## Background

We make tool changers for small robot arms and sell them through dealers, who fit and repair them. More and more customers run cells without compressed air but still want the robot to swap its own grippers. They need an electric tool changer. This brief covers the robot-side half; the tool-side half will be drawn to suit it.

We have CNC lathes and mills, grinding, a press and an electronics bench. Regular suppliers cast, mould, print, cut sheet, heat-treat, coat and make circuit boards.

## Goals

- Carry a 5 kg payload. Withstand a 500 N pull, 8 N m of torsion and 8 N m of bending.
- Lock or release within 1.5 s, with one tool change a minute.
- Bring each tool back to within 0.02 mm, and accept it only one way round.
- Keep the tool on when power fails. Away from the tool stand, no controller fault may release it.
- Let a technician release a fitted tool by hand, without power, using a common key.
- Report locked, released and tool present.
- Pass four signals and a 24 V supply with earth to the tool, 1 A on each path.
- Let a dealer swap worn assemblies with ordinary keys.

## Constraints

- 500 a year, at no more than €600 each for parts and assembly.
- At most 60 mm across and 300 g, both without leads. It may add at most 45 mm to the robot's reach.
- It bolts to our existing adapter plates. These have four M4 threads on a 36.5 mm circle, a 25 H7 recess 2.5 mm deep, and a 3 mm dowel standing 6 mm high. The dowel is 20.3 mm from the axis and 15° from one thread.
- The supply is 24 V DC ±10 %, with 22 W for the lock's drive.
- It works at 5 to 60 °C. The electrics need IP40.

## Design

## What pulls, twists and tips the tool

A 5 kg tool weighs 49 N, so the 500 N pull governs the lock. Torsion of 8 N m on two pins 40 mm apart puts 8000 / 40 = 200 N on each. Bending tries to tip the tool over the edge of its seat.

The adapter fixes the room. Its M4 screws stand 18.25 mm from the axis, and their 4.3 mm holes come in to 16.1 mm. Motor, screw and bearings must lie inside that.

Below, heights run from the body's front face, positive toward the tool.

## Choosing the lock and its drive

| Choice | Taken | Also weighed | Why it loses |
|---|---|---|---|
| Lock | six 6.5 mm balls, one cam | three such balls | at the drive's limit, contact stress rises from 3.7 to 4.7 GPa; the usual static limit is 4.2 |
| Motor | frameless, on the screw | gearmotor behind the screw | 45 mm of reach, less 17 for the screw's bearings and 2.5 for a cover, leaves 25.5; a gearmotor of this torque with encoder needs about 40 |
| Screw | M4 x 0.7 | ball screw | the balls could drive it back, and a brake costs length |
| Front | steel plate in an aluminium body | all-steel body | an 80 g body (estimate) becomes 233 g and the changer about 380 g |
| Contact blocks | milled laminate | moulded | a mould at, say, €8,000 adds €16 to each changer in the first year |

## Clamping, and staying clamped without power

The cam has three surfaces. A 30° ramp lifts the balls, a 14.4 mm cylindrical land holds them out, and a 12° taper clamps. Locked, the balls measure 27.7 mm across on a 24.5 mm boss. With the cam 4.7 mm back they can sink 0.07 mm below its surface.

I give the tool half a 45° race. To keep the joint closed at 500 N, each ball then needs 500 / 6 = 83 N outward. With friction of 0.1 on the taper, that takes about 160 N on the cam.

The screw needs 0.36 N mm per newton at a friction of 0.12, so 160 N asks for 0.058 N m. The 25 x 8 motor is rated at 0.06 N m, which gives 165 N. Its current limit allows 0.1 N m, or 275 N.

Bending asks for more, at least 222 N (see the last table). Each ball then presses on the cam with 37 / (sin 12° + 0.1 cos 12°) = 121 N. The contact stress is (6 × 121 × 115,000² / (π³ × 2.72²))^⅓ = 3,470 MPa, so the cam is hardened bearing steel.

The thread's lead angle is 3.6°, so it locks itself while its friction stays above 0.054. If the cam did creep back, the balls would reach the land, which can't push it further. They would still stand 1.45 mm out of the boss.

## A drive that fits between four screws

The motor's stator sits in a 27 mm carrier, which leaves 2.6 mm of wall to the M4 holes and 0.9 mm to the scallops for their heads. To save length, the cam's skirt slides over the front bearing's housing, and the rear bearing sits inside the winding's head.

| Axis | Needed | Given |
|---|---|---|
| Torque | 0.058 N m for the pull, briefly over 0.08 for bending | 0.06 rated, 0.1 limit |
| Speed | 4.7 mm in under 1.5 s | 600 rpm × 0.7 mm = 7 mm/s, so 0.67 s |
| Thrust | 275 N at the limit | a thrust bearing, then three M2 screws; two stand nearly opposite and take almost all of it, 275 / 2 / 2.07 = 66 MPa |

At the rear the nut meets the screw's own shoulder, so no bearing takes a stall. At the front the cam's flange meets the lock plate after 1.4 mm of reserve.

The rotor's aluminium hub is pressed on a 4 mm steel seat with 0.03 mm of interference. At 60 °C it loses only 11.4e-6 × 4 × 40 = 0.002 mm.

## Freeing a tool from a dead robot

A T20 key goes in from the side, behind a plug, and acts as a pinion. Its six lobes turn an 18-tooth crown on the screw. Releasing takes 4.7 / 0.7 × 3 = 20 turns. Using the key as the gear saves a part and suits the cost aim.

## Steel where balls press, aluminium for the housings

At 500 a year everything comes from bar, plate or stock parts, with no dies.

| Piece | Material | Process and what it asks |
|---|---|---|
| Body | 6061-T6 | turned, milled from both ends, drilled from the side, anodised; every pocket opens to the front or rear |
| Lock plate | 16MnCr5 | turned, milled, boss carburised, fits ground; the ball seats' cutter must pass a 6.1 mm mouth |
| Locating pins | O1 | turned, hardened, ground |
| End cap | stainless 303 | turned, polished |
| Cam | 100Cr6 | turned, slotted, hardened, ground |
| Nut | phosphor bronze | turned, tapped |
| Lead screw, release crown | 42CrMo4 | turned from heat-treated bar; seats ground, teeth milled |
| Carrier, rotor hub | 7075-T6 | turned; carrier also milled |
| Rear cover | 6061-T6 | turned, drilled, anodised |
| Contact and power blocks | phenolic laminate | milled; bears soldering |
| Control and Hall boards | FR4 | etched, reflowed |

Motor, bearings, balls, spring contacts, tool sensor, magnets and connectors are bought.

## Signals, supply and leads

Four contacts carry signals; three carry 24 V, 0 V and earth. Their tips stand 1.6 mm above the plate. The tool's pads must lie 0.6 mm below its face, which presses the contacts in by 1 mm of their 1.4. A coding pin stands 1.2 mm higher than the contacts and stops a tool turned half round.

An encoder on the control board gives the cam's position, and two Hall switches mark its locked and released ends; between them the controller must store the count of turns. An inductive sensor sees the tool.

The motor has its own supply core, to be wired through the stop circuit and the stand's safety contact. Away from the stand, the controller has nothing to turn the motor with.

Three leads enter through rubber grommets, each gripped by an M3 set screw from behind. The board's four plugs have different pole counts, so none can be swapped.

## Building it and opening it again

The drive is assembled on the bench. Grommets, leads, tool sensor and contact blocks go into the body first. The drive enters from the rear, and the plate with its balls is lowered over the cam. Cap, control board and cover follow.

For repair, plate, board and drive come out by their own screws, the board before the drive. Once the cam is no longer behind them, only grease keeps the balls from falling inward, so the plate is lifted off with care.

## Against the brief

| Target | Verdict |
|---|---|
| 5 kg, 500 N pull | strength met: two M3 plate screws carry the pull and the cam's thrust of up to 275 N, (500 + 275) / 2 / 5.03 = 77 MPa, before any prying, and class 10.9 yields at 940, so even doubled by prying it holds; that the joint stays closed is to be tested |
| 8 N m torsion | met: 200 N a pin, 200 × 1.5 / (π × 3.02³ / 32) = 111 MPa in its shank, where hardened O1 bears over 1,000; at the robot, M4 screws tightened to 2 kN each hold 4 × 2 × 0.15 × 18.25 = 22 N m by friction |
| 8 N m bending | to be tested: 500 N of clamp closes only 500 × 12.85 = 6.4 N m about the plate's long edge; the boss would have to take the rest. With 0.08 N m the motor gives 80 / 0.36 = 222 N on the cam, and 222 / 160 × 500 × 12.85 = 8.9 N m, at the price of more wear. Friction of 0.1 in the balls' holes cuts that to 6 × (116 - 0.1 × 37) / 1.1 × 12.85 = 7.9 N m, so the clamping torque must go nearer the 0.1 N m limit; the model's drive notes still set 0.06 |
| 1.5 s | 0.67 s at full speed, about 1 s with the slow clamp (estimate); to be tested |
| One change a minute | to be tested, above all for wear; the motor's heat is only 2 × 1.5 s × 14 W / 60 s = 0.7 W on average |
| 0.02 mm | to be tested |
| One way round | met by the coding pin, which holds a half-turned tool 2.8 mm off the plate, provided that the tool half gets only one hole for it |
| Tool stays on without power | met while thread friction exceeds 0.054 |
| No release by a fault | met only if the motor core is wired through the stand |
| Release by hand | 20 turns of a T20 key, once a 2.5 mm hexagon key has taken out the plug; effort to be tested |
| Three reports | missed so far: sensors and cores are provided, but the boards' circuits, which must turn the signals of encoder, Hall switches and tool sensor into the three reports, are still to be worked out; the model has only bare boards and their sockets |
| Contacts, 1 A | met at the contacts: seven, rated 2 A; not shown for the leads, whose copper section must still be set for 1 A at 60 °C |
| Swapping assemblies | met for plate, drive and board; missed for the leads, the contact blocks soldered to them and the glued tool sensor; so we sell the body as a spare with these already fitted, so that a dealer moves plate, drive and board across with keys, though it costs more than a lead |
| €600 | not costed, for which quotes are needed before release; bar stock, milled blocks, bought parts and the key as pinion serve it |
| 60 mm across | met: 53.3 over grommet and earth screw |
| 45 mm reach | met: 37.3 |
| 300 g | about 230 g, estimated; to be weighed |
| Adapter plate | met: 24.98 spigot, 4.3 holes, radial slot for the dowel |
| 24 V, 22 W | met only once the controller slows the motor near its current limit, which isn't in the model yet: at full speed it would take 1² × 14 + 0.1 × 62.8 = 20.3 W there, a winding at 60 °C takes about 2 W more, and the bridge adds its losses. The controller must therefore hold it to 300 rpm there, 14 + 2 + 0.1 × 31.4 = 19.1 W, which leaves 2.9 W for those losses; at 1 A this is also 19.1 V, and a supply 10 % low still gives 21.6 V; what the lower speed adds to the locking time is to be tested |
| 5 to 60 °C, IP40 | to be tested |

These weak spots stay open:

- The key's lobes reach only 0.4 mm into the crown's teeth. The key's hole must keep a position tolerance of 0.08 mm, and the thrust seat and tooth tips ±0.02 mm, so all three need measuring.
- The two leads for the tool are soldered to the contacts, so replacing one means unsoldering or changing the whole body. The buyer must be asked whether a spare body will do; if not, the leads need plugs at the contacts.
- The hole in the end cap is open while no tool is on. It needs a stopper if the IP40 test gets a wire past the cam.
- The balls are kept in by an overlap of only 0.2 mm a side, so every mouth must be gauged.

design.py (build123d, millimetres) builds the pieces and their assembly, and ends with product, the parts list, where each made piece names the folder of its shop programs. Its other words: bodies: what moves as one, the first standing still; joins: how the copies of a body hold; joints: a tree, each at 0 in the pose drawn; holds_by: the pair that keeps a setting, or hand, or load; flexible: thin and springy; stops: copies that meet at the end of a range; couples: gears, screws, belts and cables; followers: pushed along until they touch; cables: drawn only; order: each copy with the way it comes from, and how far; show: about six seconds of the product at work; stands: false if it is held, hung or bolted down; mounted: what a wall, door or bench holds; pushed: stays until it is moved on; part_of: the larger machine; carries: the load of its use; yearly: how many are made in a year; spec: the ratings, loads, sizes and flows of such a product; drives: what moves each axis; tools: tool points with their payload; tolerances: datums, sizes and fits that matter, by piece. Part 1 of 2:

FILE: design.py
"""Electric robot tool changer, robot-side half: a frameless motor and a screw push a cam that drives six balls out of the boss.

Pieces on the main axis share one frame: z toward the tool, zero on the body's face, the lock plate along y.
"""
from math import cos, hypot, radians, sin, tan

from build123d import *


# Body
BODY_D, BODY_L, BODY_CHAMFER, EDGE_BREAK = 50, 37, 0.8, 0.2
BODY_R = BODY_D / 2
ROLL, AXIS_H = 16, 26.6
CHANNEL_W, CHANNEL_DEEP, CHANNEL_TIP = 26, 3, 0.6
BOLT_R, BOLT_A, BOLT_HOLE = 18.25, 73, 4.3  # four M4 screws to the robot's adapter plate
BOLT_ANGLES = [BOLT_A + 90 * k for k in range(4)]
SCALLOP_W, SCALLOP_DEEP, SCALLOP_MOUTH = 7.7, 21, 2
PAD_A, PAD_R, PAD_PITCH, PAD_Z, PAD_DEEP = BOLT_A + 90, 24.2, 13, -6, 3.6  # flat with two M2 holes for an accessory
SENSOR_R, SENSOR_A, SENSOR_D = 21.2, 136, 3
SENSOR_L, SENSOR_HOLE = 12, 3.1
EARTH_A, EARTH_Z, EARTH_HEAD_D, EARTH_HEAD_H = 280, -27, 5.7, 1.65
EARTH_L = 5
CABLE_D, SLEEVE_D, GROMMET_D, GROMMET_H = 4.5, 5.2, 10, 1.6
PORT_D, GROMMET_L, PORT_END_R = 6, 7, 14.8
LOCK_PORT, LEFT_PORT = (102, -12.5), (208, -18.5)  # angle and height of the cable ports
RIGHT_PORT = (20, -18.5)
PORTS = [LOCK_PORT, LEFT_PORT, RIGHT_PORT]
CLAMP_R, CLAMP_D, CLAMP_L, CLAMP_BITE = 21, 3, 5, 1  # a set screw from the rear squeezes each grommet into its cable's jacket
CARRIER_BORE, MOTOR_BORE, BOARD_BORE = 24, 27, 29.8
BAY_R, BAY_Z, BAY_CORNER, PILLAR_R = 18.2, -12.5, 3.2, 5.3  # four bays between the scallops
LEDGE_R, LEDGE_Z = 23, -31  # behind the motor the bays widen; the control board lies on that ledge
BOSS_R, SCREW_BOSS_W, DOWEL_BOSS_W = 19.6, 4.6, 5.4  # bosses for the cover's screws and the robot's dowel
REAR_R, COVER_SCREW_ANGLES, DOWEL_A = 20.3, (58, 148, 238), 328
DOWEL_D, DOWEL_SLOT_L, DOWEL_DEEP = 3, 3.8, 5  # radial slot 3 H7 for the adapter plate's ISO 8734 dowel, which only clocks
COVER_D, COVER_T, COVER_Z, COVER_SINK, DOWEL_CLEAR = 47, 2.5, -34.6, 4.7, 3.3
COVER_STEP_D, COVER_STEP_DEEP = 28, 0.8  # room for the plugs
SPIGOT_D, SPIGOT_H, SPIGOT_BORE, SPIGOT_FLOOR = 25 - 0.02, 2, 22, 1  # centres in the 25 H7 recess of the robot's adapter plate
M2_DEEP, M2_RELIEF_D = 5.5, 2.1  # M2 holes in the bays' floor are tapped from the channel, through a relief
M2_CLEAR, M16_CLEAR = 2.2, 1.8  # clearance holes for M2 and M1.6
SLIP, PRESS, LEAD_IN = 0.04, 0.02, 0.3  # play of a located fit, interference of a press fit, chamfer at a fit

# Lock plate, end cap and pins
PLATE_W, PLATE_D, PLATE_TOP = 25.7, 49.6, 0.2
PLATE_CORNER, FINGER_TIP = 2, 1
BOSS_D, BOSS_TOP, BOSS_BORE, BOSS_ROOT = 24.5, 15, 18, 0.5
BOSS_LEAD_W, BOSS_LEAD_H, BOSS_ROUND, BOSS_RIM_ROUND = 1, 1.5, 0.8, 0.3
PLATE_SCREW_R, PLATE_SCREW_A, PLATE_SINK, PLATE_SCREW_HEAD = 18.25, 118, 6.6, 6
PLATE_SCREW_L, PLATE_SCREW_HOLE, PLATE_SCREW_DEEP = 8, 3.4, 6
PIN_R, PIN_A, PIN_D, PIN_TIP_D, PIN_H, PIN_LAND = 20, 99, 3.7, 1.9, 4.8, 1.3
PIN_CENTRE_D = 0.8
PIN_SHANK_D, PIN_SHANK_L, PIN_SINK, PIN_HOLE_Z = 3, 7, 3.4, -7.2
CODE_R, CODE_A, CODE_D, CODE_L = 15, 314, 2.5, 6  # a dowel that stands above the contacts, so that a tool half turned half round can't seat
BALL_COUNT, BALL_A, BALL_Z, BALL_R = 6, 30, 6.8, 10.6
BALL_D, BALL_MOUTH = 6.5, 6.1  # the seat's cutters must pass the mouth
BALL_HOLE, BALL_SEAT_R, BALL_SEAT_ANGLE = 6.6, 11.15, 14  # from this radius out the hole narrows in a cone, which keeps the ball in
BALL_MOUTH_R = BALL_SEAT_R + (BALL_HOLE - BALL_MOUTH) / 2 / tan(radians(BALL_SEAT_ANGLE))
BALL_ANGLES = [BALL_A + k * 360 / BALL_COUNT for k in range(BALL_COUNT)]
CAP_TOP, CAP_HOLE, CAP_STEP_D, CAP_STEP_DEEP, SET_SCREW_Z = 14.9, 3.4, 4, 1, 13
CAP_BOTTOM, CAP_RECESS_D, CAP_RECESS_Z, CAP_GROOVE_D, CAP_GROOVE_W = 11, 13.4, 12.4, 15, 2.1
SET_SCREW_L = 4

# Contact blocks, given for the left one; the right one is turned half round
POCKET_X, POCKET_Y, POCKET_R, POCKET_CORNER = -13.6, (0.1, -14.7), 22, 1.3
BLOCK_TOP, BLOCK_PLAY = -0.2, 0.1
POCKET_DEEP = 4
CONTACT_X, CONTACT_Y, CONTACT_STAGGER, CONTACT_STEP = -15.8, -1.7, 1.5, 2.6
CONTACTS = [(CONTACT_X - CONTACT_STAGGER * (k % 2), CONTACT_Y - CONTACT_STEP * k) for k in range(4)]
POWER_CONTACTS = CONTACTS[:3]  # the right block's fourth place is blank
CONTACT_FLANGE_D, CONTACT_FLANGE_H, PLUNGER_D, PLUNGER_TOP = 2.3, 0.4, 1.5, 1.8
CONTACT_D, CONTACT_HOLE, CONTACT_L, CONTACT_CUP, PLUNGER_L, PLUNGER_STROKE = 2.02, 2, 5.5, 1.5, 4, 1.4
BARB_D, BARB_Z, BARB_L = 2.09, -1.2, 0.8
BLOCK_SCREWS, BLOCK_SCREW_SEAT = [(-20, -1.7), (-15.4, -12.8)], -2.2
BLOCK_STEPS, BLOCK_STEP_D = [(-20.6, -1), (-15.2, -13.6)], 5.2  # sunk corners for the screw heads
BLOCK_SCREW_DEEP, WIRE_SLOT_R, WIRE_SLOT_Z = 4.8, 1.7, -14.5  # the slot keeps this radius round every contact
CUP_D, SHRINK_WALL, SHRINK_L = 1.4, 0.25, 4.5  # heat-shrink over each barrel's end and its solder joint

# Cam and nut, locked on a tool half of nominal size
STROKE, RESERVE, LEAD = 4.8, 1.4, 0.7  # back to the stop, forward to take up tolerance and wear, a turn of the screw
PARKED = STROKE - 0.1  # the release ends here, short of the stop
CAM_FRONT, CAM_BACK, CAM_BAND_Z, SKIRT_END, SKIRT_BORE = 10.4, 4.7, 2.6, -6.5, 13.4
CAM_D, CAM_LAND_D, CAM_RAMP_Z = BOSS_BORE - 0.1, 14.4, 8
CAM_RAMP, CAM_TAPER, CAM_TAPER_END = 30, 12, 3.5  # angles of the ramp that lifts the tool and of the taper that clamps it
CAM_TAPER_Z = BALL_Z + (BALL_R - CAM_LAND_D / 2 - BALL_D / 2 / cos(radians(CAM_TAPER))) / tan(radians(CAM_TAPER))
FLANGE_D, FLANGE_Z, FLANGE_FLAT = 20, -CHANNEL_DEEP - RESERVE, 8.7  # the forward stop, against the lock plate; its flat passes the Hall switches
FLAT_TOP = -3.6  # the flat runs on past the magnet, which stands proud of the steel
GUIDE_R, GUIDE_D, GUIDE_L, GUIDE_Z, GUIDE_SLOT_W, GUIDE_SLOT_Z = 8.5, 2.5, 10, -13.6, 2.6, 1.5
MAGNET_D, MAGNET_H, MAGNET_HOLE, MAGNET_Z, MAGNET_R = 2, 1, 2.1, -5, 7.9
NUT_D, NUT_PRESS, NUT_FLANGE_D, NUT_FLANGE_H, NUT_FRONT = 6.5, 0.025, 8.5, 1, 10.7
NUT_SEAT, NUT_RECESS_D = CAM_BACK + NUT_FLANGE_H, NUT_FLANGE_D + 0.6  # the flange is sunk into the cam

# Screw, bearings and carrier
DRIVE_A = 282  # the way that the magnet and the Hall board face
SCREW_D, SCREW_TIP, SCREW_END, RELIEF_D, RELIEF_W = 4, 12, -23, 3, 1.4  # M4 6e in 6H: its play lets the cam find its own centre
SHOULDER_Z = CAM_BACK - STROKE  # the rear stop: the nut meets the screw's own shoulder, so that no bearing takes a stall
KEY_AF, KEY_DEEP, KEY_DRILL_DEEP = 1.5, 2, 3
SEAT_D, COLLAR_D, COLLAR_H, CROWN_SEAT_D, HUB_SEAT_D = 5, 6.4, 0.5, 5.2, 4
CROWN_PRESS, HUB_PRESS, SEAT_LIMITS = 0.025, 0.03, [0, 0.006]  # interference of the seats that carry torque; limits of the bearings' seats
BEARING_D, BEARING_W, BEARING_INNER_D, BEARING_OUTER_D = 11, 3, 6.8, 9.3  # two 618/5, pressed lightly on the screw, in bores of H7
THRUST_D, THRUST_W, WASHER_T, WASHER_GAP = 10, 4, 1.2, 0.2  # F5-10M for the locking thrust
NOSE_D, NOSE_FRONT, THRUST_Z, WEB_BORE, WEB_RELIEF_D, WEB_RELIEF_H = 13, -0.4, -12.8, 6.4, 9.4, 0.2
FRONT_BEARING_Z, REAR_BEARING_Z = NOSE_FRONT - BEARING_W, -17
CARRIER_FRONT, CARRIER_BACK, EAR_BACK, CARRIER_CORNER = -11.5, -13.7, -15.5, 1.6

# Release without power: a T20 hexalobular key, put in from the side, is the pinion of a crown on the screw; 20 turns of it release the tool
RELEASE_A, RELEASE_D, RELEASE_SLOT_W, RELEASE_PLUG_D, RELEASE_PLUG_L, RELEASE_THREAD_DEEP = 314, 4.2, 4.6, 5, 5, 6.5
CROWN_D, CROWN_T, CROWN_HUB_D, CROWN_TEETH, TOOTH_W, TOOTH_H, TOOTH_GAP_R = 10.5, 0.65, 6.8, 18, 0.5, 0.6, 0.5
RELEASE_BEARING_D, RELEASE_MESH = 4, 1.5  # the key's lobes (ISO 10664 no. 20) run in a reamed hole of the carrier, its axis this far from the teeth's tips
CROWN_FRONT, CROWN_BACK = FRONT_BEARING_Z - COLLAR_H, THRUST_Z + THRUST_W
CROWN_ROOT = CROWN_FRONT - CROWN_T
RELEASE_Z = CROWN_ROOT - TOOTH_H - RELEASE_MESH  # the key's lobes reach 0.4 into the teeth
RELEASE_TURN, RELEASE_SLOT_Z = RELEASE_A - DRIVE_A, RELEASE_Z + STROKE + RELEASE_SLOT_W / 2
EAR_R, EAR_W, EAR_SPREAD = 15.7, 4.4, 92
EAR_ANGLES = [RELEASE_TURN + 180 + k * EAR_SPREAD for k in (-1, 0, 1)]

# Frameless motor of the 25 x 8 size, and the encoder's magnet
STATOR_D, STATOR_BORE, STATOR_L, STACK_L, STACK_FRONT, WINDING_D, WINDING_BORE, STATOR_SLOTS = 25, 15.2, 15.4, 8, -17.6, 23.4, 16, 12
ROTOR_D, ROTOR_BORE, ROTOR_L, ROTOR_POLES = 14.6, 11.6, 8.6, 14
STACK_BACK, ROTOR_BACK = STACK_FRONT - STACK_L, STACK_FRONT - (STACK_L + ROTOR_L) / 2
WINDING_ROOM_D, BOND = 24, 0.05  # the carrier's bore round the winding; play of a bonded seat
HUB_FLANGE_D, HUB_FLANGE_H, HUB_END_D, HUB_END = 13, 0.8, 8, -29.2
ENCODER_MAGNET_D, ENCODER_MAGNET_H = 6, 2.5  # 1 mm from the chip in the middle of the control board

# Boards and wiring
HALL_R, HALL_W, HALL_T, HALL_FRONT, HALL_BACK, HALL_PAD_Z, HALL_PAD_PITCH = 10.6, 6, 0.8, -3.2, -13.7, -13, 1.25
HALL_NOTCH_Z = EAR_BACK - 0.2
HALL_RELIEF_D, HALL_RELIEFS = 2.1, [(HALL_R, side * (HALL_W / 2 - 0.95)) for side in (-1, 1)]
BOARD_T, BOARD_PLAY, BOARD_GAP, BOARD_CORNER, BOARD_A, BOARD_W = 1, 0.15, 0.4, 0.8, 28, 20
BOARD_SCREW_R, BOARD_SCREW_A = 20.4, 38
BOARD_BACK = LEDGE_Z - BOARD_T
SOCKET_H, SOCKET_BACK, SOCKET_MOUTH, PLUG_OUT, PLUG_IN, PLUG_AXIS = 2.9, -1.7, 2.6, 2, 3, 1.5  # JST SH, side entry
SOCKET_R, RISER_R = 4, 15.8  # the sockets stand near the middle and face an open bay, up which their wires come
CORE_D, LEAD_D, BEND_R = 0.8, 1.2, 2.7

BELOW, ABOVE = (Align.CENTER, Align.CENTER, Align.MAX), (Align.CENTER, Align.CENTER, Align.MIN)


def polar(r, angle, side=0):
    """The point r out along a direction, and side to the left of it."""
    c, s = cos(radians(angle)), sin(radians(angle))
    return r * c - side * s, r * s + side * c


def outward(r, angle, z, side=0):
    """A plane whose normal points away from the main axis; its y lies along that axis."""
    return Plane((*polar(r, angle, side), z), x_dir=(*polar(1, angle + 90), 0), z_dir=(*polar(1, angle), 0))


def level(z):
    return Plane.XY.offset(z)


def turned(profile):
    """The half section of a turned piece from (radius, z) points; a third number rounds that corner."""
    with BuildSketch() as section:
        Polygon(*[p[:2] for p in profile], align=None)
        for r, z, radius in (p for p in profile if len(p) == 3):
            fillet(section.vertices().sort_by_distance((r, z, 0))[0], radius)
    return Plane.XZ * section.sketch


def radial_slot(r, angle, width):
    """A slot that starts round at r and runs out past the body."""
    with BuildSketch() as slot:
        with Locations(Location(polar(r + 6, angle), angle)):
            SlotCenterToCenter(12, width)
    return slot.sketch


def corners(sketch):
    """The vertices at which an outline kinks."""
    def kinks(vertex):
        here = Vector(vertex)
        ways = [e.tangent_at(t) for e in sketch.edges() for t in (0, 1) if (e.position_at(t) - here).length < 1e-4]
        return len(ways) == 2 and abs(ways[0].dot(ways[1])) < 0.9999
    return sketch.vertices().filter_by(kinks)


def radius_of(vertex):
    return hypot(vertex.X, vertex.Y)


# ---------------------------------------------------------------- outlines

def scalloped_outline():
    with BuildSketch() as outline:
        Circle(BODY_R)
        with Locations(Location(polar(PAD_R + 1, PAD_A), PAD_A)):
            Rectangle(2, BODY_D, mode=Mode.SUBTRACT)
        for angle in BOLT_ANGLES:
            add(radial_slot(BOLT_R, angle, SCALLOP_W), mode=Mode.SUBTRACT)
        mouths = corners(outline.sketch_local)
        fillet(mouths.filter_by(lambda v: radius_of(v) < BODY_R - 0.1), SCALLOP_MOUTH * 0.6)
        fillet(corners(outline.sketch_local).filter_by(lambda v: (Vector(v) - Vector(polar(PAD_R, PAD_A))).length > SCALLOP_W), SCALLOP_MOUTH)
    return outline.sketch


def segments_outline():
    """What stands on each side of the channel."""
    with BuildSketch() as outline:
        Circle(BODY_R)
        Rectangle(CHANNEL_W, 2 * BODY_D, mode=Mode.SUBTRACT)
        fillet(corners(outline.sketch_local), CHANNEL_TIP)
    return outline.sketch


def bay_outline(r, hub_d, gap=0):
    """The room behind the scallops: a hub and four bays between the pillars of the mounting screws."""
    with BuildSketch() as outline:
        Circle(r)
        for angle in BOLT_ANGLES:
            add(radial_slot(BOLT_R, angle, 2 * PILLAR_R), mode=Mode.SUBTRACT)
        for angles, width in ((COVER_SCREW_ANGLES, SCREW_BOSS_W), ([DOWEL_A], DOWEL_BOSS_W)):
            for angle in angles:
                add(radial_slot(BOSS_R, angle, width), mode=Mode.SUBTRACT)
        offset(amount=-BAY_CORNER)  # in and out again rounds every corner
        offset(amount=BAY_CORNER - gap)
        Circle(hub_d / 2 - gap)
    return outline.sketch


def dowel_slot_outline():
    with BuildSketch() as outline:
        with Locations(Location(polar(REAR_R, DOWEL_A), DOWEL_A)):
            SlotOverall(DOWEL_SLOT_L, DOWEL_D)
    return outline.sketch


def pocket_outline(play=0):
    top, bottom = POCKET_Y[0] - play, POCKET_Y[1] + play
    with BuildSketch() as outline:
        Circle(POCKET_R - play)
        with Locations((POCKET_X - play, bottom)):
            Rectangle(BODY_R, top - bottom, align=(Align.MAX, Align.MIN), mode=Mode.INTERSECT)
        fillet(outline.vertices(), POCKET_CORNER - play)
    return outline.sketch


def wire_slot_outline():
    with BuildSketch() as outline:
        Polygon(*[CONTACTS[k] for k in (0, 1, 3, 2)], align=None)
        offset(amount=WIRE_SLOT_R)
    return outline.sketch


def plate_outline():
    with BuildSketch() as outline:
        Circle(PLATE_D / 2)
        Rectangle(PLATE_W, BODY_D, mode=Mode.INTERSECT)
        for angle in BOLT_ANGLES[::2]:
            add(radial_slot(BOLT_R, angle, SCALLOP_W), mode=Mode.SUBTRACT)
        fillet(corners(outline.sketch_local).filter_by(lambda v: v.X * v.Y > 0 and abs(v.X) > SCALLOP_W), FINGER_TIP)
        fillet(corners(outline.sketch_local), PLATE_CORNER)
    return outline.sketch


def carrier_outline():
    with BuildSketch() as outline:
        Circle(CUP_R - 0.1)  # just under the pilot
        with Locations(*[Location(polar(EAR_R - 3, angle), angle) for angle in EAR_ANGLES]):
            SlotCenterToCenter(6, EAR_W)
        fillet(corners(outline.sketch_local), CARRIER_CORNER)
    return outline.sketch


def hall_notch_outline():
    """Takes the Hall board; the two round reliefs clear its corners."""
    with BuildSketch() as outline:
        with Locations((HALL_R, 0)):
            Rectangle(EAR_R, HALL_W + 0.2, align=(Align.MIN, Align.CENTER))
        with Locations(*HALL_RELIEFS):
            Circle(HALL_RELIEF_D / 2)
    return outline.sketch


def tooth_gap_outline():
    """The gap between two of the crown's teeth, whose flanks are parallel; it opens toward +x."""
    half = 180 / CROWN_TEETH
    apex = TOOTH_W / 2 / sin(radians(half))
    with BuildSketch() as outline:
        Polygon((apex, 0), *[(apex + x, y) for x, y in (polar(CROWN_D / 2, -half), polar(CROWN_D / 2, half))], align=None)
        fillet(outline.vertices().sort_by(Axis.X)[0], TOOTH_GAP_R)
    return outline.sketch


def board_outline():
    """A disc that centres in the bore, with a lobe over the ledge on each side; the wires pass in the other two bays."""
    with BuildSketch() as outline:
        add(bay_outline(LEDGE_R, MOTOR_BORE, BOARD_GAP))
        Rectangle(BODY_D, BOARD_W, rotation=BOARD_A, mode=Mode.INTERSECT)
        Circle(BOARD_BORE / 2 - BOARD_PLAY)
        for amount in (BOARD_CORNER, -2 * BOARD_CORNER, BOARD_CORNER):  # rounds inside and outside corners
            offset(amount=amount)
    return outline.sketch


# ---------------------------------------------------------------- half sections of the turned pieces

BODY_PROFILE = [(CARRIER_BORE / 2, 0), (BODY_R - BODY_CHAMFER, 0), (BODY_R, -BODY_CHAMFER), (BODY_R, LEAD_IN - BODY_L), (BODY_R - LEAD_IN, -BODY_L),
                (COVER_D / 2 + LEAD_IN, -BODY_L), (COVER_D / 2, LEAD_IN - BODY_L), (COVER_D / 2, COVER_Z), (BOARD_BORE / 2, COVER_Z), (BOARD_BORE / 2, LEDGE_Z),
                (MOTOR_BORE / 2 + LEAD_IN, LEDGE_Z), (MOTOR_BORE / 2, LEDGE_Z + LEAD_IN), (MOTOR_BORE / 2, BAY_Z), (CARRIER_BORE / 2 + LEAD_IN, BAY_Z), (CARRIER_BORE / 2, BAY_Z + LEAD_IN)]
PLATE_PROFILE = [(BOSS_BORE / 2 + 0.1, BOSS_TOP), (BOSS_D / 2 - BOSS_LEAD_W, BOSS_TOP, BOSS_RIM_ROUND), (BOSS_D / 2, BOSS_TOP - BOSS_LEAD_H, BOSS_ROUND), (BOSS_D / 2, PLATE_TOP, BOSS_ROOT),
                 (BODY_R, PLATE_TOP), (BODY_R, -CHANNEL_DEEP), (BOSS_BORE / 2 + EDGE_BREAK, -CHANNEL_DEEP), (BOSS_BORE / 2, EDGE_BREAK - CHANNEL_DEEP), (BOSS_BORE / 2, BOSS_TOP - 0.1)]
CAP_R = (BOSS_BORE - SLIP) / 2
CAP_PROFILE = [(CAP_STEP_D / 2 + EDGE_BREAK, CAP_TOP), (CAP_R - 0.2, CAP_TOP), (CAP_R, CAP_TOP - 0.2), (CAP_R, SET_SCREW_Z + CAP_GROOVE_W / 2), (CAP_GROOVE_D / 2, SET_SCREW_Z + CAP_GROOVE_W / 2),
               (CAP_GROOVE_D / 2, SET_SCREW_Z - CAP_GROOVE_W / 2), (CAP_R, SET_SCREW_Z - CAP_GROOVE_W / 2), (CAP_R, CAP_BOTTOM + LEAD_IN), (CAP_R - LEAD_IN, CAP_BOTTOM),
               (CAP_RECESS_D / 2, CAP_BOTTOM), (CAP_RECESS_D / 2, CAP_RECESS_Z), (CAP_HOLE / 2, CAP_RECESS_Z), (CAP_HOLE / 2, CAP_TOP - CAP_STEP_DEEP), (CAP_STEP_D / 2, CAP_TOP - CAP_STEP_DEEP),
               (CAP_STEP_D / 2, CAP_TOP - EDGE_BREAK)]
PIN_SEAT = -(CHANNEL_DEEP + PLATE_TOP - 0.4)
PIN_PROFILE = [(PIN_CENTRE_D / 2, PIN_H), (PIN_TIP_D / 2, PIN_H, 0.4), (PIN_D / 2, PIN_LAND), (PIN_D / 2, 0), ((PIN_SHANK_D + PRESS) / 2, 0), ((PIN_SHANK_D + PRESS) / 2, PIN_SEAT),
               ((PIN_SHANK_D - PRESS) / 2, PIN_SEAT - 0.2), ((PIN_SHANK_D - PRESS) / 2, LEAD_IN - PIN_SHANK_L), (PIN_SHANK_D / 2 - LEAD_IN, -PIN_SHANK_L), (0, -PIN_SHANK_L),
               (0, PIN_H - PIN_CENTRE_D / 2)]
CAM_TRACK = [(CAM_LAND_D / 2 - (CAM_FRONT - CAM_RAMP_Z) * tan(radians(CAM_RAMP)), CAM_FRONT), (CAM_LAND_D / 2, CAM_RAMP_Z), (CAM_LAND_D / 2, CAM_TAPER_Z),
             (CAM_LAND_D / 2 + (CAM_TAPER_Z - CAM_TAPER_END) * tan(radians(CAM_TAPER)), CAM_TAPER_END)]  # ramp, safety land, locking taper; all run in molybdenum grease
CAM_PROFILE = [(NUT_D / 2, CAM_FRONT), *CAM_TRACK, (CAM_D / 2, CAM_BAND_Z), (CAM_D / 2, FLANGE_Z), (FLANGE_D / 2, FLANGE_Z), (FLANGE_D / 2, SKIRT_END + LEAD_IN), (FLANGE_D / 2 - LEAD_IN, SKIRT_END),
               (SKIRT_BORE / 2 + LEAD_IN, SKIRT_END), (SKIRT_BORE / 2, SKIRT_END + LEAD_IN), (SKIRT_BORE / 2, CAM_BACK, 0.5), (NUT_RECESS_D / 2, CAM_BACK), (NUT_RECESS_D / 2, NUT_SEAT, 0.25),
               (NUT_D / 2 + LEAD_IN, NUT_SEAT), (NUT_D / 2, NUT_SEAT + LEAD_IN)]
NUT_R = (NUT_D + NUT_PRESS) / 2
NUT_PROFILE = [(SCREW_D / 2, NUT_FRONT), (NUT_R - LEAD_IN, NUT_FRONT), (NUT_R, NUT_FRONT - 2 * LEAD_IN), (NUT_R, NUT_SEAT), (NUT_FLANGE_D / 2, NUT_SEAT), (NUT_FLANGE_D / 2, CAM_BACK), (SCREW_D / 2, CAM_BACK)]
CROWN_SEAT_R, HUB_SEAT_R = (CROWN_SEAT_D + CROWN_PRESS) / 2, (HUB_SEAT_D + HUB_PRESS) / 2
SCREW_FRONT = [(SCREW_D / 2 - 0.5, SCREW_TIP), (SCREW_D / 2, SCREW_TIP - 0.5), (SCREW_D / 2, SHOULDER_Z + RELIEF_W), (RELIEF_D / 2, SHOULDER_Z + RELIEF_W), (RELIEF_D / 2, SHOULDER_Z),
               (SEAT_D / 2 - 0.1, SHOULDER_Z), (SEAT_D / 2, NOSE_FRONT), (SEAT_D / 2, FRONT_BEARING_Z), (COLLAR_D / 2, FRONT_BEARING_Z)]
SCREW_REAR = [(HUB_SEAT_R - LEAD_IN, SCREW_END), (HUB_SEAT_R, SCREW_END + 2 * LEAD_IN), (HUB_SEAT_R, REAR_BEARING_Z + LEAD_IN), (SEAT_D / 2 - EDGE_BREAK, REAR_BEARING_Z + LEAD_IN), (SEAT_D / 2, REAR_BEARING_Z + 2 * LEAD_IN),
              (SEAT_D / 2, CROWN_BACK + LEAD_IN), (CROWN_SEAT_R, CROWN_BACK + 2 * LEAD_IN), (CROWN_SEAT_R, CROWN_FRONT), (COLLAR_D / 2, CROWN_FRONT)]
CROWN_PROFILE = [(CROWN_SEAT_D / 2, CROWN_BACK), (CROWN_HUB_D / 2, CROWN_BACK), (CROWN_HUB_D / 2, CROWN_ROOT - TOOTH_H), (CROWN_D / 2, CROWN_ROOT - TOOTH_H), (CROWN_D / 2, CROWN_FRONT),
                 (CROWN_SEAT_D / 2 + EDGE_BREAK, CROWN_FRONT), (CROWN_SEAT_D / 2, CROWN_FRONT - EDGE_BREAK)]
HUB_R, HUB_FLANGE_Z, ENCODER_SEAT_R = (ROTOR_BORE - BOND) / 2, ROTOR_BACK - HUB_FLANGE_H, (ENCODER_MAGNET_D + BOND) / 2
HUB_PROFILE = [(HUB_SEAT_D / 2, REAR_BEARING_Z - LEAD_IN), (HUB_SEAT_D / 2 + LEAD_IN, REAR_BEARING_Z), (COLLAR_D / 2, REAR_BEARING_Z), (COLLAR_D / 2, ROTOR_BACK + ROTOR_L), (HUB_R - LEAD_IN, ROTOR_BACK + ROTOR_L),
               (HUB_R, ROTOR_BACK + ROTOR_L - LEAD_IN), (HUB_R, ROTOR_BACK), (HUB_FLANGE_D / 2, ROTOR_BACK), (HUB_FLANGE_D / 2, HUB_FLANGE_Z), (HUB_END_D / 2, HUB_FLANGE_Z), (HUB_END_D / 2, HUB_END),
               (ENCODER_SEAT_R + LEAD_IN, HUB_END), (ENCODER_SEAT_R, HUB_END + LEAD_IN), (ENCODER_SEAT_R, HUB_END + ENCODER_MAGNET_H), (HUB_SEAT_D / 2, HUB_END + ENCODER_MAGNET_H)]
CUP_R, STATOR_SEAT_R, EAR_TIP_R, STEP_R = (MOTOR_BORE - SLIP) / 2, (STATOR_D + BOND) / 2, EAR_R + EAR_W / 2 + 0.3, CARRIER_BORE / 2 - 0.2
WEB_BACK = REAR_BEARING_Z + BEARING_W
CARRIER_OUTSIDE = [(NOSE_D / 2 - EDGE_BREAK, NOSE_FRONT), (NOSE_D / 2, NOSE_FRONT - EDGE_BREAK), (NOSE_D / 2, CARRIER_FRONT), (STEP_R, CARRIER_FRONT), (STEP_R, BAY_Z), (EAR_TIP_R, BAY_Z),
                   (EAR_TIP_R, EAR_BACK), (CUP_R, EAR_BACK), (CUP_R, STACK_BACK)]
CARRIER_REAR_BORE = [(STATOR_SEAT_R + LEAD_IN, STACK_BACK), (STATOR_SEAT_R, STACK_BACK + LEAD_IN), (STATOR_SEAT_R, STACK_FRONT), (WINDING_ROOM_D / 2, STACK_FRONT), (WINDING_ROOM_D / 2, REAR_BEARING_Z),
                     (BEARING_D / 2 + LEAD_IN, REAR_BEARING_Z), (BEARING_D / 2, REAR_BEARING_Z + LEAD_IN), (BEARING_D / 2, WEB_BACK), (WEB_RELIEF_D / 2, WEB_BACK), (WEB_RELIEF_D / 2, WEB_BACK + WEB_RELIEF_H),
                     (WEB_BORE / 2, WEB_BACK + WEB_RELIEF_H)]
THRUST_SEAT_R = THRUST_D / 2 + 0.1  # the housing washer centres itself on its balls
CARRIER_FRONT_BORE = [(BEARING_D / 2 + LEAD_IN, NOSE_FRONT), (BEARING_D / 2, NOSE_FRONT - LEAD_IN), (BEARING_D / 2, CARRIER_FRONT + 0.4), (THRUST_SEAT_R, CARRIER_FRONT), (THRUST_SEAT_R, THRUST_Z), (WEB_BORE / 2, THRUST_Z)]
COVER_R, COVER_BACK = (COVER_D - SLIP) / 2, COVER_Z - COVER_T
SPIGOT_END = COVER_BACK - SPIGOT_H
COVER_PROFILE = [(0, SPIGOT_END + SPIGOT_FLOOR), (SPIGOT_BORE / 2, SPIGOT_END + SPIGOT_FLOOR, 1), (SPIGOT_BORE / 2, COVER_Z - COVER_STEP_DEEP), (COVER_STEP_D / 2, COVER_Z - COVER_STEP_DEEP),
                 (COVER_STEP_D / 2, COVER_Z), (COVER_R - LEAD_IN, COVER_Z), (COVER_R, COVER_Z - LEAD_IN), (COVER_R, COVER_BACK), (SPIGOT_D / 2, COVER_BACK), (SPIGOT_D / 2, SPIGOT_END + 0.5),
                 (SPIGOT_D / 2 - 0.5, SPIGOT_END), (0, SPIGOT_END)]

# Hole patterns
PLATE_SCREWS = [polar(PLATE_SCREW_R, PLATE_SCREW_A + turn) for turn in (0, 180)]
PINS = [polar(PIN_R, PIN_A + turn) for turn in (0, 180)]
BOLTS = [polar(BOLT_R, angle) for angle in BOLT_ANGLES]
BLOCK_HOLES = [(way * x, way * y) for way in (1, -1) for x, y in BLOCK_SCREWS]
CONTACT_PLACES = CONTACTS + [(-x, -y) for x, y in POWER_CONTACTS]
CARRIER_SCREWS = [polar(EAR_R, DRIVE_A + angle) for angle in EAR_ANGLES]
BOARD_SCREWS = [polar(BOARD_SCREW_R, BOARD_SCREW_A + turn) for turn in (0, 180)]
COVER_SCREWS = [polar(REAR_R, angle) for angle in COVER_SCREW_ANGLES]
COVER_BOLT_HOLES, COVER_SCREW_HOLES = [polar(BOLT_R, angle - DOWEL_A) for angle in BOLT_ANGLES], [polar(REAR_R, angle - DOWEL_A) for angle in COVER_SCREW_ANGLES]
CLAMPS = [(*polar(CLAMP_R, angle), z) for angle, z in PORTS]
# Sockets on the control board: poles, the way that the mouth faces, and how far to the left of the middle; no two have the same number of poles, so that no leads can be swapped
SOCKETS = {"Supply": (7, BOARD_A + 90, -3), "Hall": (4, BOARD_A + 270, -3.8), "Sensor": (3, BOARD_A + 90, 6), "Motor": (5, BOARD_A + 270, 4.7)}
MOTOR_BLANKS = 2  # the first poles of the motor's plug stay empty


# ---------------------------------------------------------------- made pieces

def make_body():
    with BuildPart() as body:
        extrude(scalloped_outline(), -SCALLOP_DEEP)
        chamfer(body.edges().group_by(Axis.Z)[-1], EDGE_BREAK)
        with Locations((0, 0, -SCALLOP_DEEP)):
            Cylinder(BODY_R, BODY_L - SCALLOP_DEEP, align=BELOW)
        revolve(turned([(BODY_R - BODY_CHAMFER - 1, 1), (BODY_R + 1, 1), (BODY_R + 1, -BODY_CHAMFER - 1)]), Axis.Z, mode=Mode.SUBTRACT)  # front chamfer
        chamfer(body.edges().group_by(Axis.Z)[0], LEAD_IN)
        revolve(turned([(0, 0), (0, -BODY_L), *BODY_PROFILE[5:], BODY_PROFILE[0]]), Axis.Z, mode=Mode.SUBTRACT)  # stepped bore
        with BuildSketch():  # channel for the lock plate
            Rectangle(CHANNEL_W + 4, BODY_D + 4)
            add(segments_outline(), mode=Mode.SUBTRACT)
        extrude(amount=-CHANNEL_DEEP, mode=Mode.SUBTRACT)
        for turn in (0, 180):
            extrude(Rot(Z=turn) * pocket_outline(), -POCKET_DEEP, mode=Mode.SUBTRACT)
            chamfer(body.edges(Select.LAST).group_by(Axis.Z)[-1], EDGE_BREAK)
            extrude(Rot(Z=turn) * wire_slot_outline(), WIRE_SLOT_Z, dir=(0, 0, 1), mode=Mode.SUBTRACT)
        extrude(level(COVER_Z) * bay_outline(LEDGE_R, MOTOR_BORE), LEDGE_Z - COVER_Z, dir=(0, 0, 1), mode=Mode.SUBTRACT)
        extrude(level(LEDGE_Z) * bay_outline(BAY_R, MOTOR_BORE), BAY_Z - LEDGE_Z, dir=(0, 0, 1), mode=Mode.SUBTRACT)
        extrude(level(COVER_Z) * dowel_slot_outline(), DOWEL_DEEP, dir=(0, 0, 1), mode=Mode.SUBTRACT)
        with Locations(*[(*at, -SCALLOP_DEEP) for at in BOLTS]):
            Cylinder(BOLT_HOLE / 2, BODY_L, align=BELOW, mode=Mode.SUBTRACT)
        with Locations(polar(SENSOR_R, SENSOR_A)):
            CounterSinkHole(SENSOR_HOLE / 2, SENSOR_HOLE / 2 + EDGE_BREAK, -LEDGE_Z + 0.5, counter_sink_angle=90)
        for places, z, d, deep, way in ((PLATE_SCREWS, -CHANNEL_DEEP, 3, PLATE_SCREW_DEEP, BELOW), (PINS, 0, PIN_SHANK_D, -PIN_HOLE_Z, BELOW),
                                        (BLOCK_HOLES, -POCKET_DEEP, 1.6, BLOCK_SCREW_DEEP, BELOW), (CARRIER_SCREWS, 0, 2, -BAY_Z, BELOW), (CARRIER_SCREWS, BAY_Z + M2_DEEP, M2_RELIEF_D, BODY_L, ABOVE),
                                        (COVER_SCREWS, COVER_Z, 2, M2_DEEP, ABOVE), (BOARD_SCREWS, LEDGE_Z, 2, M2_DEEP + LEAD_IN, ABOVE)):
            with Locations(*[(*at, z) for at in places]):
                Cylinder(d / 2, deep, align=way, mode=Mode.SUBTRACT)
        with Locations(*CLAMPS):
            Cylinder(CLAMP_D / 2, BODY_L, align=BELOW, mode=Mode.SUBTRACT)
        with Locations(*[outward(PAD_R, PAD_A, PAD_Z, side * PAD_PITCH / 2) for side in (-1, 1)]):
            CounterSinkHole(1, 1 + EDGE_BREAK, PAD_DEEP, counter_sink_angle=90)
        for r, place, d in (*[(PORT_END_R, port, PORT_D) for port in PORTS], (PORT_END_R, (EARTH_A, EARTH_Z), 3),
                            (0, (RELEASE_A, RELEASE_Z), RELEASE_D), (BODY_R - RELEASE_THREAD_DEEP, (RELEASE_A, RELEASE_Z), RELEASE_PLUG_D)):
            with Locations(outward(r, *place)):
                Cylinder(d / 2, BODY_R, align=ABOVE, mode=Mode.SUBTRACT)
        with Locations(outward(PORT_END_R, *LOCK_PORT)):  # the drill's point, in the bay's floor
            Cone(0, PORT_D / 2, 0.3 * PORT_D, align=BELOW, mode=Mode.SUBTRACT)
    return body.part


def make_lock_plate():
    with BuildPart() as plate:
        revolve(turned(PLATE_PROFILE), Axis.Z)
        extrude(plate_outline(), BODY_L, both=True, mode=Mode.INTERSECT)
        with Locations(*[(*at, PLATE_TOP) for at in PLATE_SCREWS]):
            CounterSinkHole(PLATE_SCREW_HOLE / 2, PLATE_SINK / 2, counter_sink_angle=90)
        with Locations(*[(*at, PLATE_TOP) for at in PINS]):
            CounterSinkHole(PIN_SHANK_D / 2, PIN_SINK / 2, counter_sink_angle=90)
        with Locations(polar(CODE_R, CODE_A)):
            Hole((CODE_D - PRESS) / 2)
        with Locations(*[outward(BALL_SEAT_R, angle, BALL_Z) for angle in BALL_ANGLES]):
            Cylinder(BALL_HOLE / 2, 4, align=BELOW, mode=Mode.SUBTRACT)
            Cone(BALL_HOLE / 2, BALL_MOUTH / 2, BALL_MOUTH_R - BALL_SEAT_R, align=ABOVE, mode=Mode.SUBTRACT)
            Cylinder(BALL_MOUTH / 2, 2, align=ABOVE, mode=Mode.SUBTRACT)
        with Locations((0, 0, SET_SCREW_Z)):
            Cylinder(1, BODY_D, rotation=(0, 90, 0), mode=Mode.SUBTRACT)
    return plate.part


def make_end_cap():
    with BuildPart() as cap:
        revolve(turned(CAP_PROFILE), Axis.Z)
    return cap.part


def make_locating_pin():
    with BuildPart() as pin:
        revolve(turned(PIN_PROFILE), Axis.Z)
    return pin.part


def insulator(contacts):
    with BuildPart() as block:
        extrude(level(-POCKET_DEEP) * pocket_outline(BLOCK_PLAY), POCKET_DEEP + BLOCK_TOP)
        with Locations(*[(*at, BLOCK_TOP) for at in contacts]):
            Hole(CONTACT_HOLE / 2)
        with Locations(*[(*at, BLOCK_SCREW_SEAT) for at in BLOCK_STEPS]):
            Cylinder(BLOCK_STEP_D / 2, POCKET_DEEP, align=ABOVE, mode=Mode.SUBTRACT)
        with Locations(*BLOCK_SCREWS):
            Hole(M16_CLEAR / 2)
    return block.part


def make_contact_block():
    return insulator(CONTACTS)


def make_power_block():
    return insulator(POWER_CONTACTS)


def make_cam():
    with BuildPart() as cam:
        revolve(turned(CAM_PROFILE), Axis.Z)
        with Locations((FLANGE_FLAT, 0, FLAT_TOP)):
            Box(FLANGE_D, FLANGE_D, FLANGE_D, align=(Align.MIN, Align.CENTER, Align.MAX), mode=Mode.SUBTRACT)
        for angle, width, end in ((180, GUIDE_SLOT_W, GUIDE_SLOT_Z), (RELEASE_TURN, RELEASE_SLOT_W, RELEASE_SLOT_Z)):  # for the guide pin and the release key
            with Locations(Location((0, 0, end), (0, 0, angle))):
                Box(FLANGE_D, width, FLANGE_D, align=(Align.MIN, Align.CENTER, Align.MAX), mode=Mode.SUBTRACT)
        with Locations(outward(MAGNET_R, 0, MAGNET_Z)):
            Cylinder(MAGNET_HOLE / 2, 4, align=ABOVE, mode=Mode.SUBTRACT)
    return cam.part


def make_nut():
    with BuildPart() as nut:
        revolve(turned(NUT_PROFILE), Axis.Z)
    return nut.part


def make_lead_screw():
    with BuildPart() as screw:
        revolve(turned([(0, SCREW_TIP), *SCREW_FRONT, *SCREW_REAR[::-1], (0, SCREW_END)]), Axis.Z)
        with Locations((0, 0, SCREW_TIP)):
            Cylinder(KEY_AF / 2, KEY_DRILL_DEEP, align=BELOW, mode=Mode.SUBTRACT)
        with BuildSketch(level(SCREW_TIP)):  # for a hexagon key, to move the cam by hand while no tool is on
            RegularPolygon(KEY_AF / 2, 6, major_radius=False)
        extrude(amount=-KEY_DEEP, mode=Mode.SUBTRACT)
    return screw.part


def make_release_crown():
    with BuildPart() as crown:
        revolve(turned(CROWN_PROFILE), Axis.Z)
        with BuildSketch(level(CROWN_ROOT)):
            with PolarLocations(0, CROWN_TEETH):
                add(tooth_gap_outline())
        extrude(amount=-TOOTH_H, mode=Mode.SUBTRACT)
    return crown.part


def make_rotor_hub():
    with BuildPart() as hub:
        revolve(turned(HUB_PROFILE), Axis.Z)
    return hub.part


def make_carrier():
    with BuildPart() as carrier:
        revolve(turned([*CARRIER_OUTSIDE, *CARRIER_REAR_BORE, *CARRIER_FRONT_BORE[::-1]]), Axis.Z)
        with BuildSketch(level(HALL_NOTCH_Z)):  # between the ears, and the notch of the Hall board
            Circle(BODY_R)
            add(carrier_outline(), mode=Mode.SUBTRACT)
            add(hall_notch_outline())
        extrude(amount=BODY_L, mode=Mode.SUBTRACT)
        with BuildSketch(level(CARRIER_BACK)):  # the winding's head lies round the rear bearing
            Circle(WINDING_ROOM_D / 2)
            Circle(NOSE_D / 2, mode=Mode.SUBTRACT)
        extrude(amount=REAR_BEARING_Z - CARRIER_BACK, mode=Mode.SUBTRACT)
        with Locations(*[(*polar(EAR_R, angle), BAY_Z) for angle in EAR_ANGLES]):
            Hole(M2_CLEAR / 2)
        with Locations((-GUIDE_R, 0, CARRIER_FRONT)):
            Hole((GUIDE_D - PRESS) / 2)
        with Locations(outward(0, RELEASE_TURN, RELEASE_Z)):  # the release key's bearing
            Cylinder(RELEASE_BEARING_D / 2, NOSE_D, align=ABOVE, mode=Mode.SUBTRACT)
    return carrier.part


def make_rear_cover():
    """The dowel's hole lies on +x."""
    with BuildPart() as cover:
        revolve(turned(COVER_PROFILE), Axis.Z)
        with Locations(*[(*at, COVER_Z) for at in COVER_BOLT_HOLES]):
            Hole(BOLT_HOLE / 2)
        with Locations((REAR_R, 0, COVER_Z)):
            Hole(DOWEL_CLEAR / 2)
        with Locations(*[Location((*at, COVER_BACK), (180, 0, 0)) for at in COVER_SCREW_HOLES]):
            CounterSinkHole(M2_CLEAR / 2, COVER_SINK / 2, counter_sink_angle=90)
    return cover.part


def make_control_board():
    with BuildPart() as board:
        extrude(board_outline(), BOARD_T)
        with Locations(*BOARD_SCREWS):
            Hole(M2_CLEAR / 2)
    return board.part


def make_hall_board():
    with BuildPart() as board:
        with Locations((HALL_BACK, 0, 0)):
            Box(HALL_FRONT - HALL_BACK, HALL_W, HALL_T, align=(Align.MIN, Align.CENTER, Align.MIN))
    return board.part


# ---------------------------------------------------------------- bought pieces

def socket_screw(d, length, key, head_d=0, head_h=0, sunk=False):
    """A cap, countersunk or set screw; the shank points down."""
    tip = [(d / 2, 0.12 * d - length), (0.38 * d, -length), (0, -length)]
    if sunk:
        head = [(0, 0), (head_d / 2, 0), (head_d / 2, (head_d - d) / 2 - head_h), (d / 2, -head_h)] if head_h else [(0, 0), (head_d / 2, 0), (d / 2, (d - head_d) / 2)]
    else:
        head = [(0, head_h), (head_d / 2 - 0.1, head_h), (head_d / 2, head_h - 0.1), (head_d / 2, 0), (d / 2, 0)] if head_d else [(0, 0), (d / 2, 0)]
    with BuildPart() as screw:
        revolve(turned(head + tip), Axis.Z)
        with BuildSketch(level(head[0][1])):
            RegularPolygon(key / 2, 6, major_radius=False)
        extrude(amount=-0.45 * d, mode=Mode.SUBTRACT)
    return screw.part


def make_plate_screw():
    return socket_screw(3, PLATE_SCREW_L, 2, PLATE_SCREW_HEAD, 1.7, sunk=True)


def make_cover_screw():
    return socket_screw(2, 6, 1.3, 4.48, sunk=True)


def make_small_screw():
    return socket_screw(1.6, 5, 1.5, 3, 1.6)


def make_inner_screw():
    return socket_screw(2, 6, 1.5, 3.8, 2)


def make_set_screw():
    return socket_screw(2, SET_SCREW_L, 0.9)


def make_clamp_screw():
    return socket_screw(CLAMP_D, CLAMP_L, 1.5)


def make_release_plug():
    return socket_screw(RELEASE_PLUG_D, RELEASE_PLUG_L, 2.5)


def make_earth_screw():
    with BuildPart() as screw:
        add(socket_screw(3, EARTH_L, 2))
        with BuildSketch(Plane.XZ):
            with BuildLine():
                Polyline((1.15, EARTH_HEAD_H), (0, EARTH_HEAD_H), (0, 0), (EARTH_HEAD_D / 2, 0), (EARTH_HEAD_D / 2, 0.3))
                RadiusArc((EARTH_HEAD_D / 2, 0.3), (1.15, EARTH_HEAD_H), -3)
            make_face()
        revolve(axis=Axis.Z)
        Cylinder(1.5, 2, align=BELOW)
        with BuildSketch(level(EARTH_HEAD_H)):
            RegularPolygon(1, 6, major_radius=False)
        extrude(amount=-1.1, mode=Mode.SUBTRACT)
    return screw.part


def make_ball():
    with BuildPart() as ball:
        Sphere(BALL_D / 2)
    return ball.part


def rod(d, length, edge, bore=0):
    with BuildPart() as piece:
        Cylinder(d / 2, length, align=ABOVE)
        if bore:
            Hole(bore / 2)
        chamfer(piece.edges().filter_by(GeomType.CIRCLE), edge)
    return piece.part


def make_guide_pin():
    return rod(GUIDE_D, GUIDE_L, 0.2)


def make_coding_pin():
    return rod(CODE_D, CODE_L, 0.2)


def make_encoder_magnet():
    return rod(ENCODER_MAGNET_D, ENCODER_MAGNET_H, 0.15)


def make_magnet():
    return rod(MAGNET_D, MAGNET_H, 0.15)


def make_bearing_inner():
    return rod(BEARING_INNER_D, BEARING_W, 0.15, SEAT_D)


def make_bearing_outer():
    with BuildPart() as ring:
        add(rod(BEARING_D, BEARING_W, 0.15, BEARING_OUTER_D))
        with Locations((0, 0, BEARING_W / 2)):  # balls and cage
            Cylinder(BEARING_OUTER_D / 2, BEARING_W - 0.8)
            Cylinder(BEARING_INNER_D / 2 + 0.05, BEARING_W, mode=Mode.SUBTRACT)
    return ring.part


def make_shaft_washer():
    return rod(THRUST_D - WASHER_GAP, WASHER_T, 0.15, SEAT_D)


def make_housing_washer():
    with BuildPart() as washer:
        add(rod(THRUST_D, WASHER_T, 0.15, SEAT_D + WASHER_GAP))
        with Locations((0, 0, WASHER_T)):  # balls and cage
            Cylinder(THRUST_D / 2 - 2 * WASHER_GAP, THRUST_W - 2 * WASHER_T, align=ABOVE)
        Cylinder((SEAT_D + WASHER_GAP) / 2, THRUST_W, align=ABOVE, mode=Mode.SUBTRACT)
    return washer.part

def make_tool_sensor():
    with BuildPart() as sensor:
        Cylinder(SENSOR_D / 2, SENSOR_L, align=BELOW)
        chamfer(sensor.edges().filter_by(GeomType.CIRCLE), 0.15)
        Cylinder(SENSOR_D / 2 - 0.4, 0.15, align=BELOW, mode=Mode.SUBTRACT)  # sensing face
    return sensor.part


def make_grommet():
    """As it sits in the body's curved wall, dented by its set screw; z = 0 is the outside of that wall."""
    wall, tip = (PORT_D - CABLE_D) / 2, Plane((0, CLAMP_BITE - PORT_D / 2, CLAMP_R - BODY_R), z_dir=(0, 1, 0))
    with BuildPart() as grommet:
        revolve(turned([(CABLE_D / 2, GROMMET_H, 0.3), (GROMMET_D / 2, GROMMET_H - 0.2, 1.3), (GROMMET_D / 2, -GROMMET_L), (CABLE_D / 2, -GROMMET_L)]), Axis.Z)
        with BuildPart(mode=Mode.SUBTRACT):
            with Locations(Location((0, 0, -BODY_R), (90, 0, 0))):
                Cylinder(BODY_R, 2 * GROMMET_D)
            Cylinder(PORT_D / 2, 2 * GROMMET_D, mode=Mode.SUBTRACT)
        with BuildPart():  # the wall, pushed into the jacket
            with Locations(tip):
                Cylinder(CLAMP_D / 2 + wall / 2, 1.4 * wall)
            Cylinder(PORT_D / 2, 2 * GROMMET_D, mode=Mode.INTERSECT)
        with Locations(tip):
            Cylinder(CLAMP_D / 2, PORT_D, align=BELOW, mode=Mode.SUBTRACT)
    return grommet.part


def make_contact_barrel():
    """z = 0 is the underside of the flange."""
    bore, floor = PLUNGER_D / 2 + 0.02, PLUNGER_TOP - BLOCK_TOP - PLUNGER_L - PLUNGER_STROKE
    with BuildPart() as barrel:
        revolve(turned([(0, floor), (bore, floor), (bore, CONTACT_FLANGE_H), (CONTACT_FLANGE_D / 2, CONTACT_FLANGE_H, 0.15), (CONTACT_FLANGE_D / 2, 0), (CONTACT_D / 2, 0),
                        (CONTACT_D / 2, BARB_Z), (BARB_D / 2, BARB_Z), (CONTACT_D / 2, BARB_Z - BARB_L),
                        (CONTACT_D / 2, LEAD_IN - CONTACT_L), (CUP_D / 2, -CONTACT_L), (CUP_D / 2, -CONTACT_L - CONTACT_CUP), (0.45, -CONTACT_L - CONTACT_CUP), (0.45, -CONTACT_L), (0, -CONTACT_L)]), Axis.Z)
    return barrel.part


def make_contact_plunger():
    return rod(PLUNGER_D, PLUNGER_L, 0.15)


def make_contact_sleeve():
    """As shrunk; z = 0 is its end at the block."""
    step = BLOCK_TOP - CONTACT_L + POCKET_DEEP
    inside = [((CONTACT_D - PRESS) / 2, 0), ((CONTACT_D - PRESS) / 2, step + LEAD_IN), (CUP_D / 2, step - LEAD_IN), (CUP_D / 2, -SHRINK_L)]
    with BuildPart() as sleeve:
        revolve(turned(inside + [(r + SHRINK_WALL, z) for r, z in inside[::-1]]), Axis.Z)
    return sleeve.part


def make_motor_stator():
    """z = 0 is the middle of the stack."""
    with BuildPart() as stator:
        Cylinder(WINDING_D / 2, STATOR_L)
        Hole(WINDING_BORE / 2)
        chamfer(stator.edges().filter_by(GeomType.CIRCLE), 1)
        with PolarLocations(WINDING_D / 2, STATOR_SLOTS):  # between the coils
            Box(WINDING_D / 2, 0.5, STATOR_L, mode=Mode.SUBTRACT)
        Cylinder(STATOR_D / 2, STACK_L)
        Hole(STATOR_BORE / 2)
    return stator.part


def make_motor_rotor():
    with BuildPart() as rotor:
        Cylinder(ROTOR_D / 2, ROTOR_L, align=ABOVE)
        Hole(ROTOR_BORE / 2)
        with Locations((0, 0, ROTOR_L / 2)), PolarLocations(ROTOR_D / 2, ROTOR_POLES):  # between the magnets
            Box(1.6, 0.3, ROTOR_L, mode=Mode.SUBTRACT)
    return rotor.part


def socket(poles):
    """Stands on z = 0 with its mouth toward +x; the rib in its roof keys the plug."""
    with BuildPart() as shell:
        with Locations((SOCKET_BACK, 0, 0)):
            Box(SOCKET_MOUTH - SOCKET_BACK, poles + 2, SOCKET_H, align=(Align.MIN, Align.CENTER, Align.MIN))
        with Locations((SOCKET_MOUTH, 0, PLUG_AXIS)):
            Box(2 * PLUG_IN, poles + 0.8, 1.8, mode=Mode.SUBTRACT)
        with Locations((SOCKET_MOUTH, 0, PLUG_AXIS + 0.7)):
            Box(PLUG_IN, 0.6, 0.4, align=(Align.MAX, Align.CENTER, Align.CENTER))
    return shell.part


def plug(poles):
    with BuildPart() as housing:
        with Locations((SOCKET_MOUTH, 0, PLUG_AXIS)):
            Box(PLUG_OUT, poles + 1, 2.6, align=(Align.MIN, Align.CENTER, Align.CENTER))
            Box(PLUG_IN, poles + 0.8 + 2 * PRESS, 1.8, align=(Align.MAX, Align.CENTER, Align.CENTER))
        with Locations((SOCKET_MOUTH, 0, PLUG_AXIS + 0.7)):
            Box(PLUG_IN, 0.7, 0.5, align=(Align.MAX, Align.CENTER, Align.CENTER), mode=Mode.SUBTRACT)
    return housing.part


def make_supply_socket():
    return socket(SOCKETS["Supply"][0])


def make_hall_socket():
    return socket(SOCKETS["Hall"][0])


def make_sensor_socket():
    return socket(SOCKETS["Sensor"][0])


def make_motor_socket():
    return socket(SOCKETS["Motor"][0])


def make_supply_plug():
    return plug(SOCKETS["Supply"][0])


def make_hall_plug():
    return plug(SOCKETS["Hall"][0])


def make_sensor_plug():
    return plug(SOCKETS["Sensor"][0])


def make_motor_plug():
    return plug(SOCKETS["Motor"][0])


# ---------------------------------------------------------------- assembly

LYING = Pos(0, 0, AXIS_H) * Rot(90, 0, 0) * Rot(Z=-ROLL)
DRIVE = LYING * Rot(Z=DRIVE_A)
FLIP = Rot(X=180)


def on_board(name):
    _, facing, side = SOCKETS[name]
    return LYING * Pos(*polar(SOCKET_R, facing, side), BOARD_BACK) * Rot(Z=facing) * FLIP


if __name__ == "__main__":
    small_screw, inner_screw, plate_screw, cover_screw, set_screw = make_small_screw(), make_inner_screw(), make_plate_screw(), make_cover_screw(), make_set_screw()
    pin, ball, barrel, plunger = make_locating_pin(), make_ball(), make_contact_barrel(), make_contact_plunger()
    grommet, clamp_screw, sleeve, inner_ring, outer_ring = make_grommet(), make_clamp_screw(), make_contact_sleeve(), make_bearing_inner(), make_bearing_outer()
    assembly = Compound(children=[
        LYING * make_body(),  # Body-1
        LYING * make_lock_plate(),  # Lock plate-1
        *[LYING * Pos(*at, PLATE_TOP - 0.1) * plate_screw for at in PLATE_SCREWS],  # Plate screw
        *[LYING * Pos(*at, PLATE_TOP) * pin for at in PINS],  # Locating pin
        LYING * Pos(*polar(CODE_R, CODE_A), -CHANNEL_DEEP) * make_coding_pin(),  # Coding pin-1
        *[LYING * Pos(*polar(BALL_R, angle), BALL_Z) * ball for angle in BALL_ANGLES],  # Ball
        LYING * make_end_cap(),  # End cap-1
        *[LYING * outward(CAP_GROOVE_D / 2 + SET_SCREW_L, angle, SET_SCREW_Z).location * set_screw for angle in (0, 180)],  # Set screw
        LYING * make_contact_block(),  # Contact block-1
        LYING * Rot(Z=180) * make_power_block(),  # Power block-1
        *[LYING * Pos(*at, BLOCK_TOP) * barrel for at in CONTACT_PLACES],  # Contact barrel
        *[LYING * Pos(*at, PLUNGER_TOP - PLUNGER_L) * plunger for at in CONTACT_PLACES],  # Contact plunger
        *[LYING * Pos(*at, -POCKET_DEEP) * sleeve for at in CONTACT_PLACES],  # Contact sleeve
        *[LYING * Pos(*at, BLOCK_SCREW_SEAT) * small_screw for at in BLOCK_HOLES],  # Block screw
        LYING * Pos(*polar(SENSOR_R, SENSOR_A), -0.1) * make_tool_sensor(),  # Tool sensor-1
        *[LYING * outward(BODY_R, *port).location * grommet for port in PORTS],  # Grommet
        *[LYING * Pos(*at) * Pos(Z=CLAMP_BITE - PORT_D / 2 - CLAMP_L) * FLIP * clamp_screw for at in CLAMPS],  # Clamp screw
        LYING * outward(BODY_R, EARTH_A, EARTH_Z).location * make_earth_screw(),  # Earth screw-1
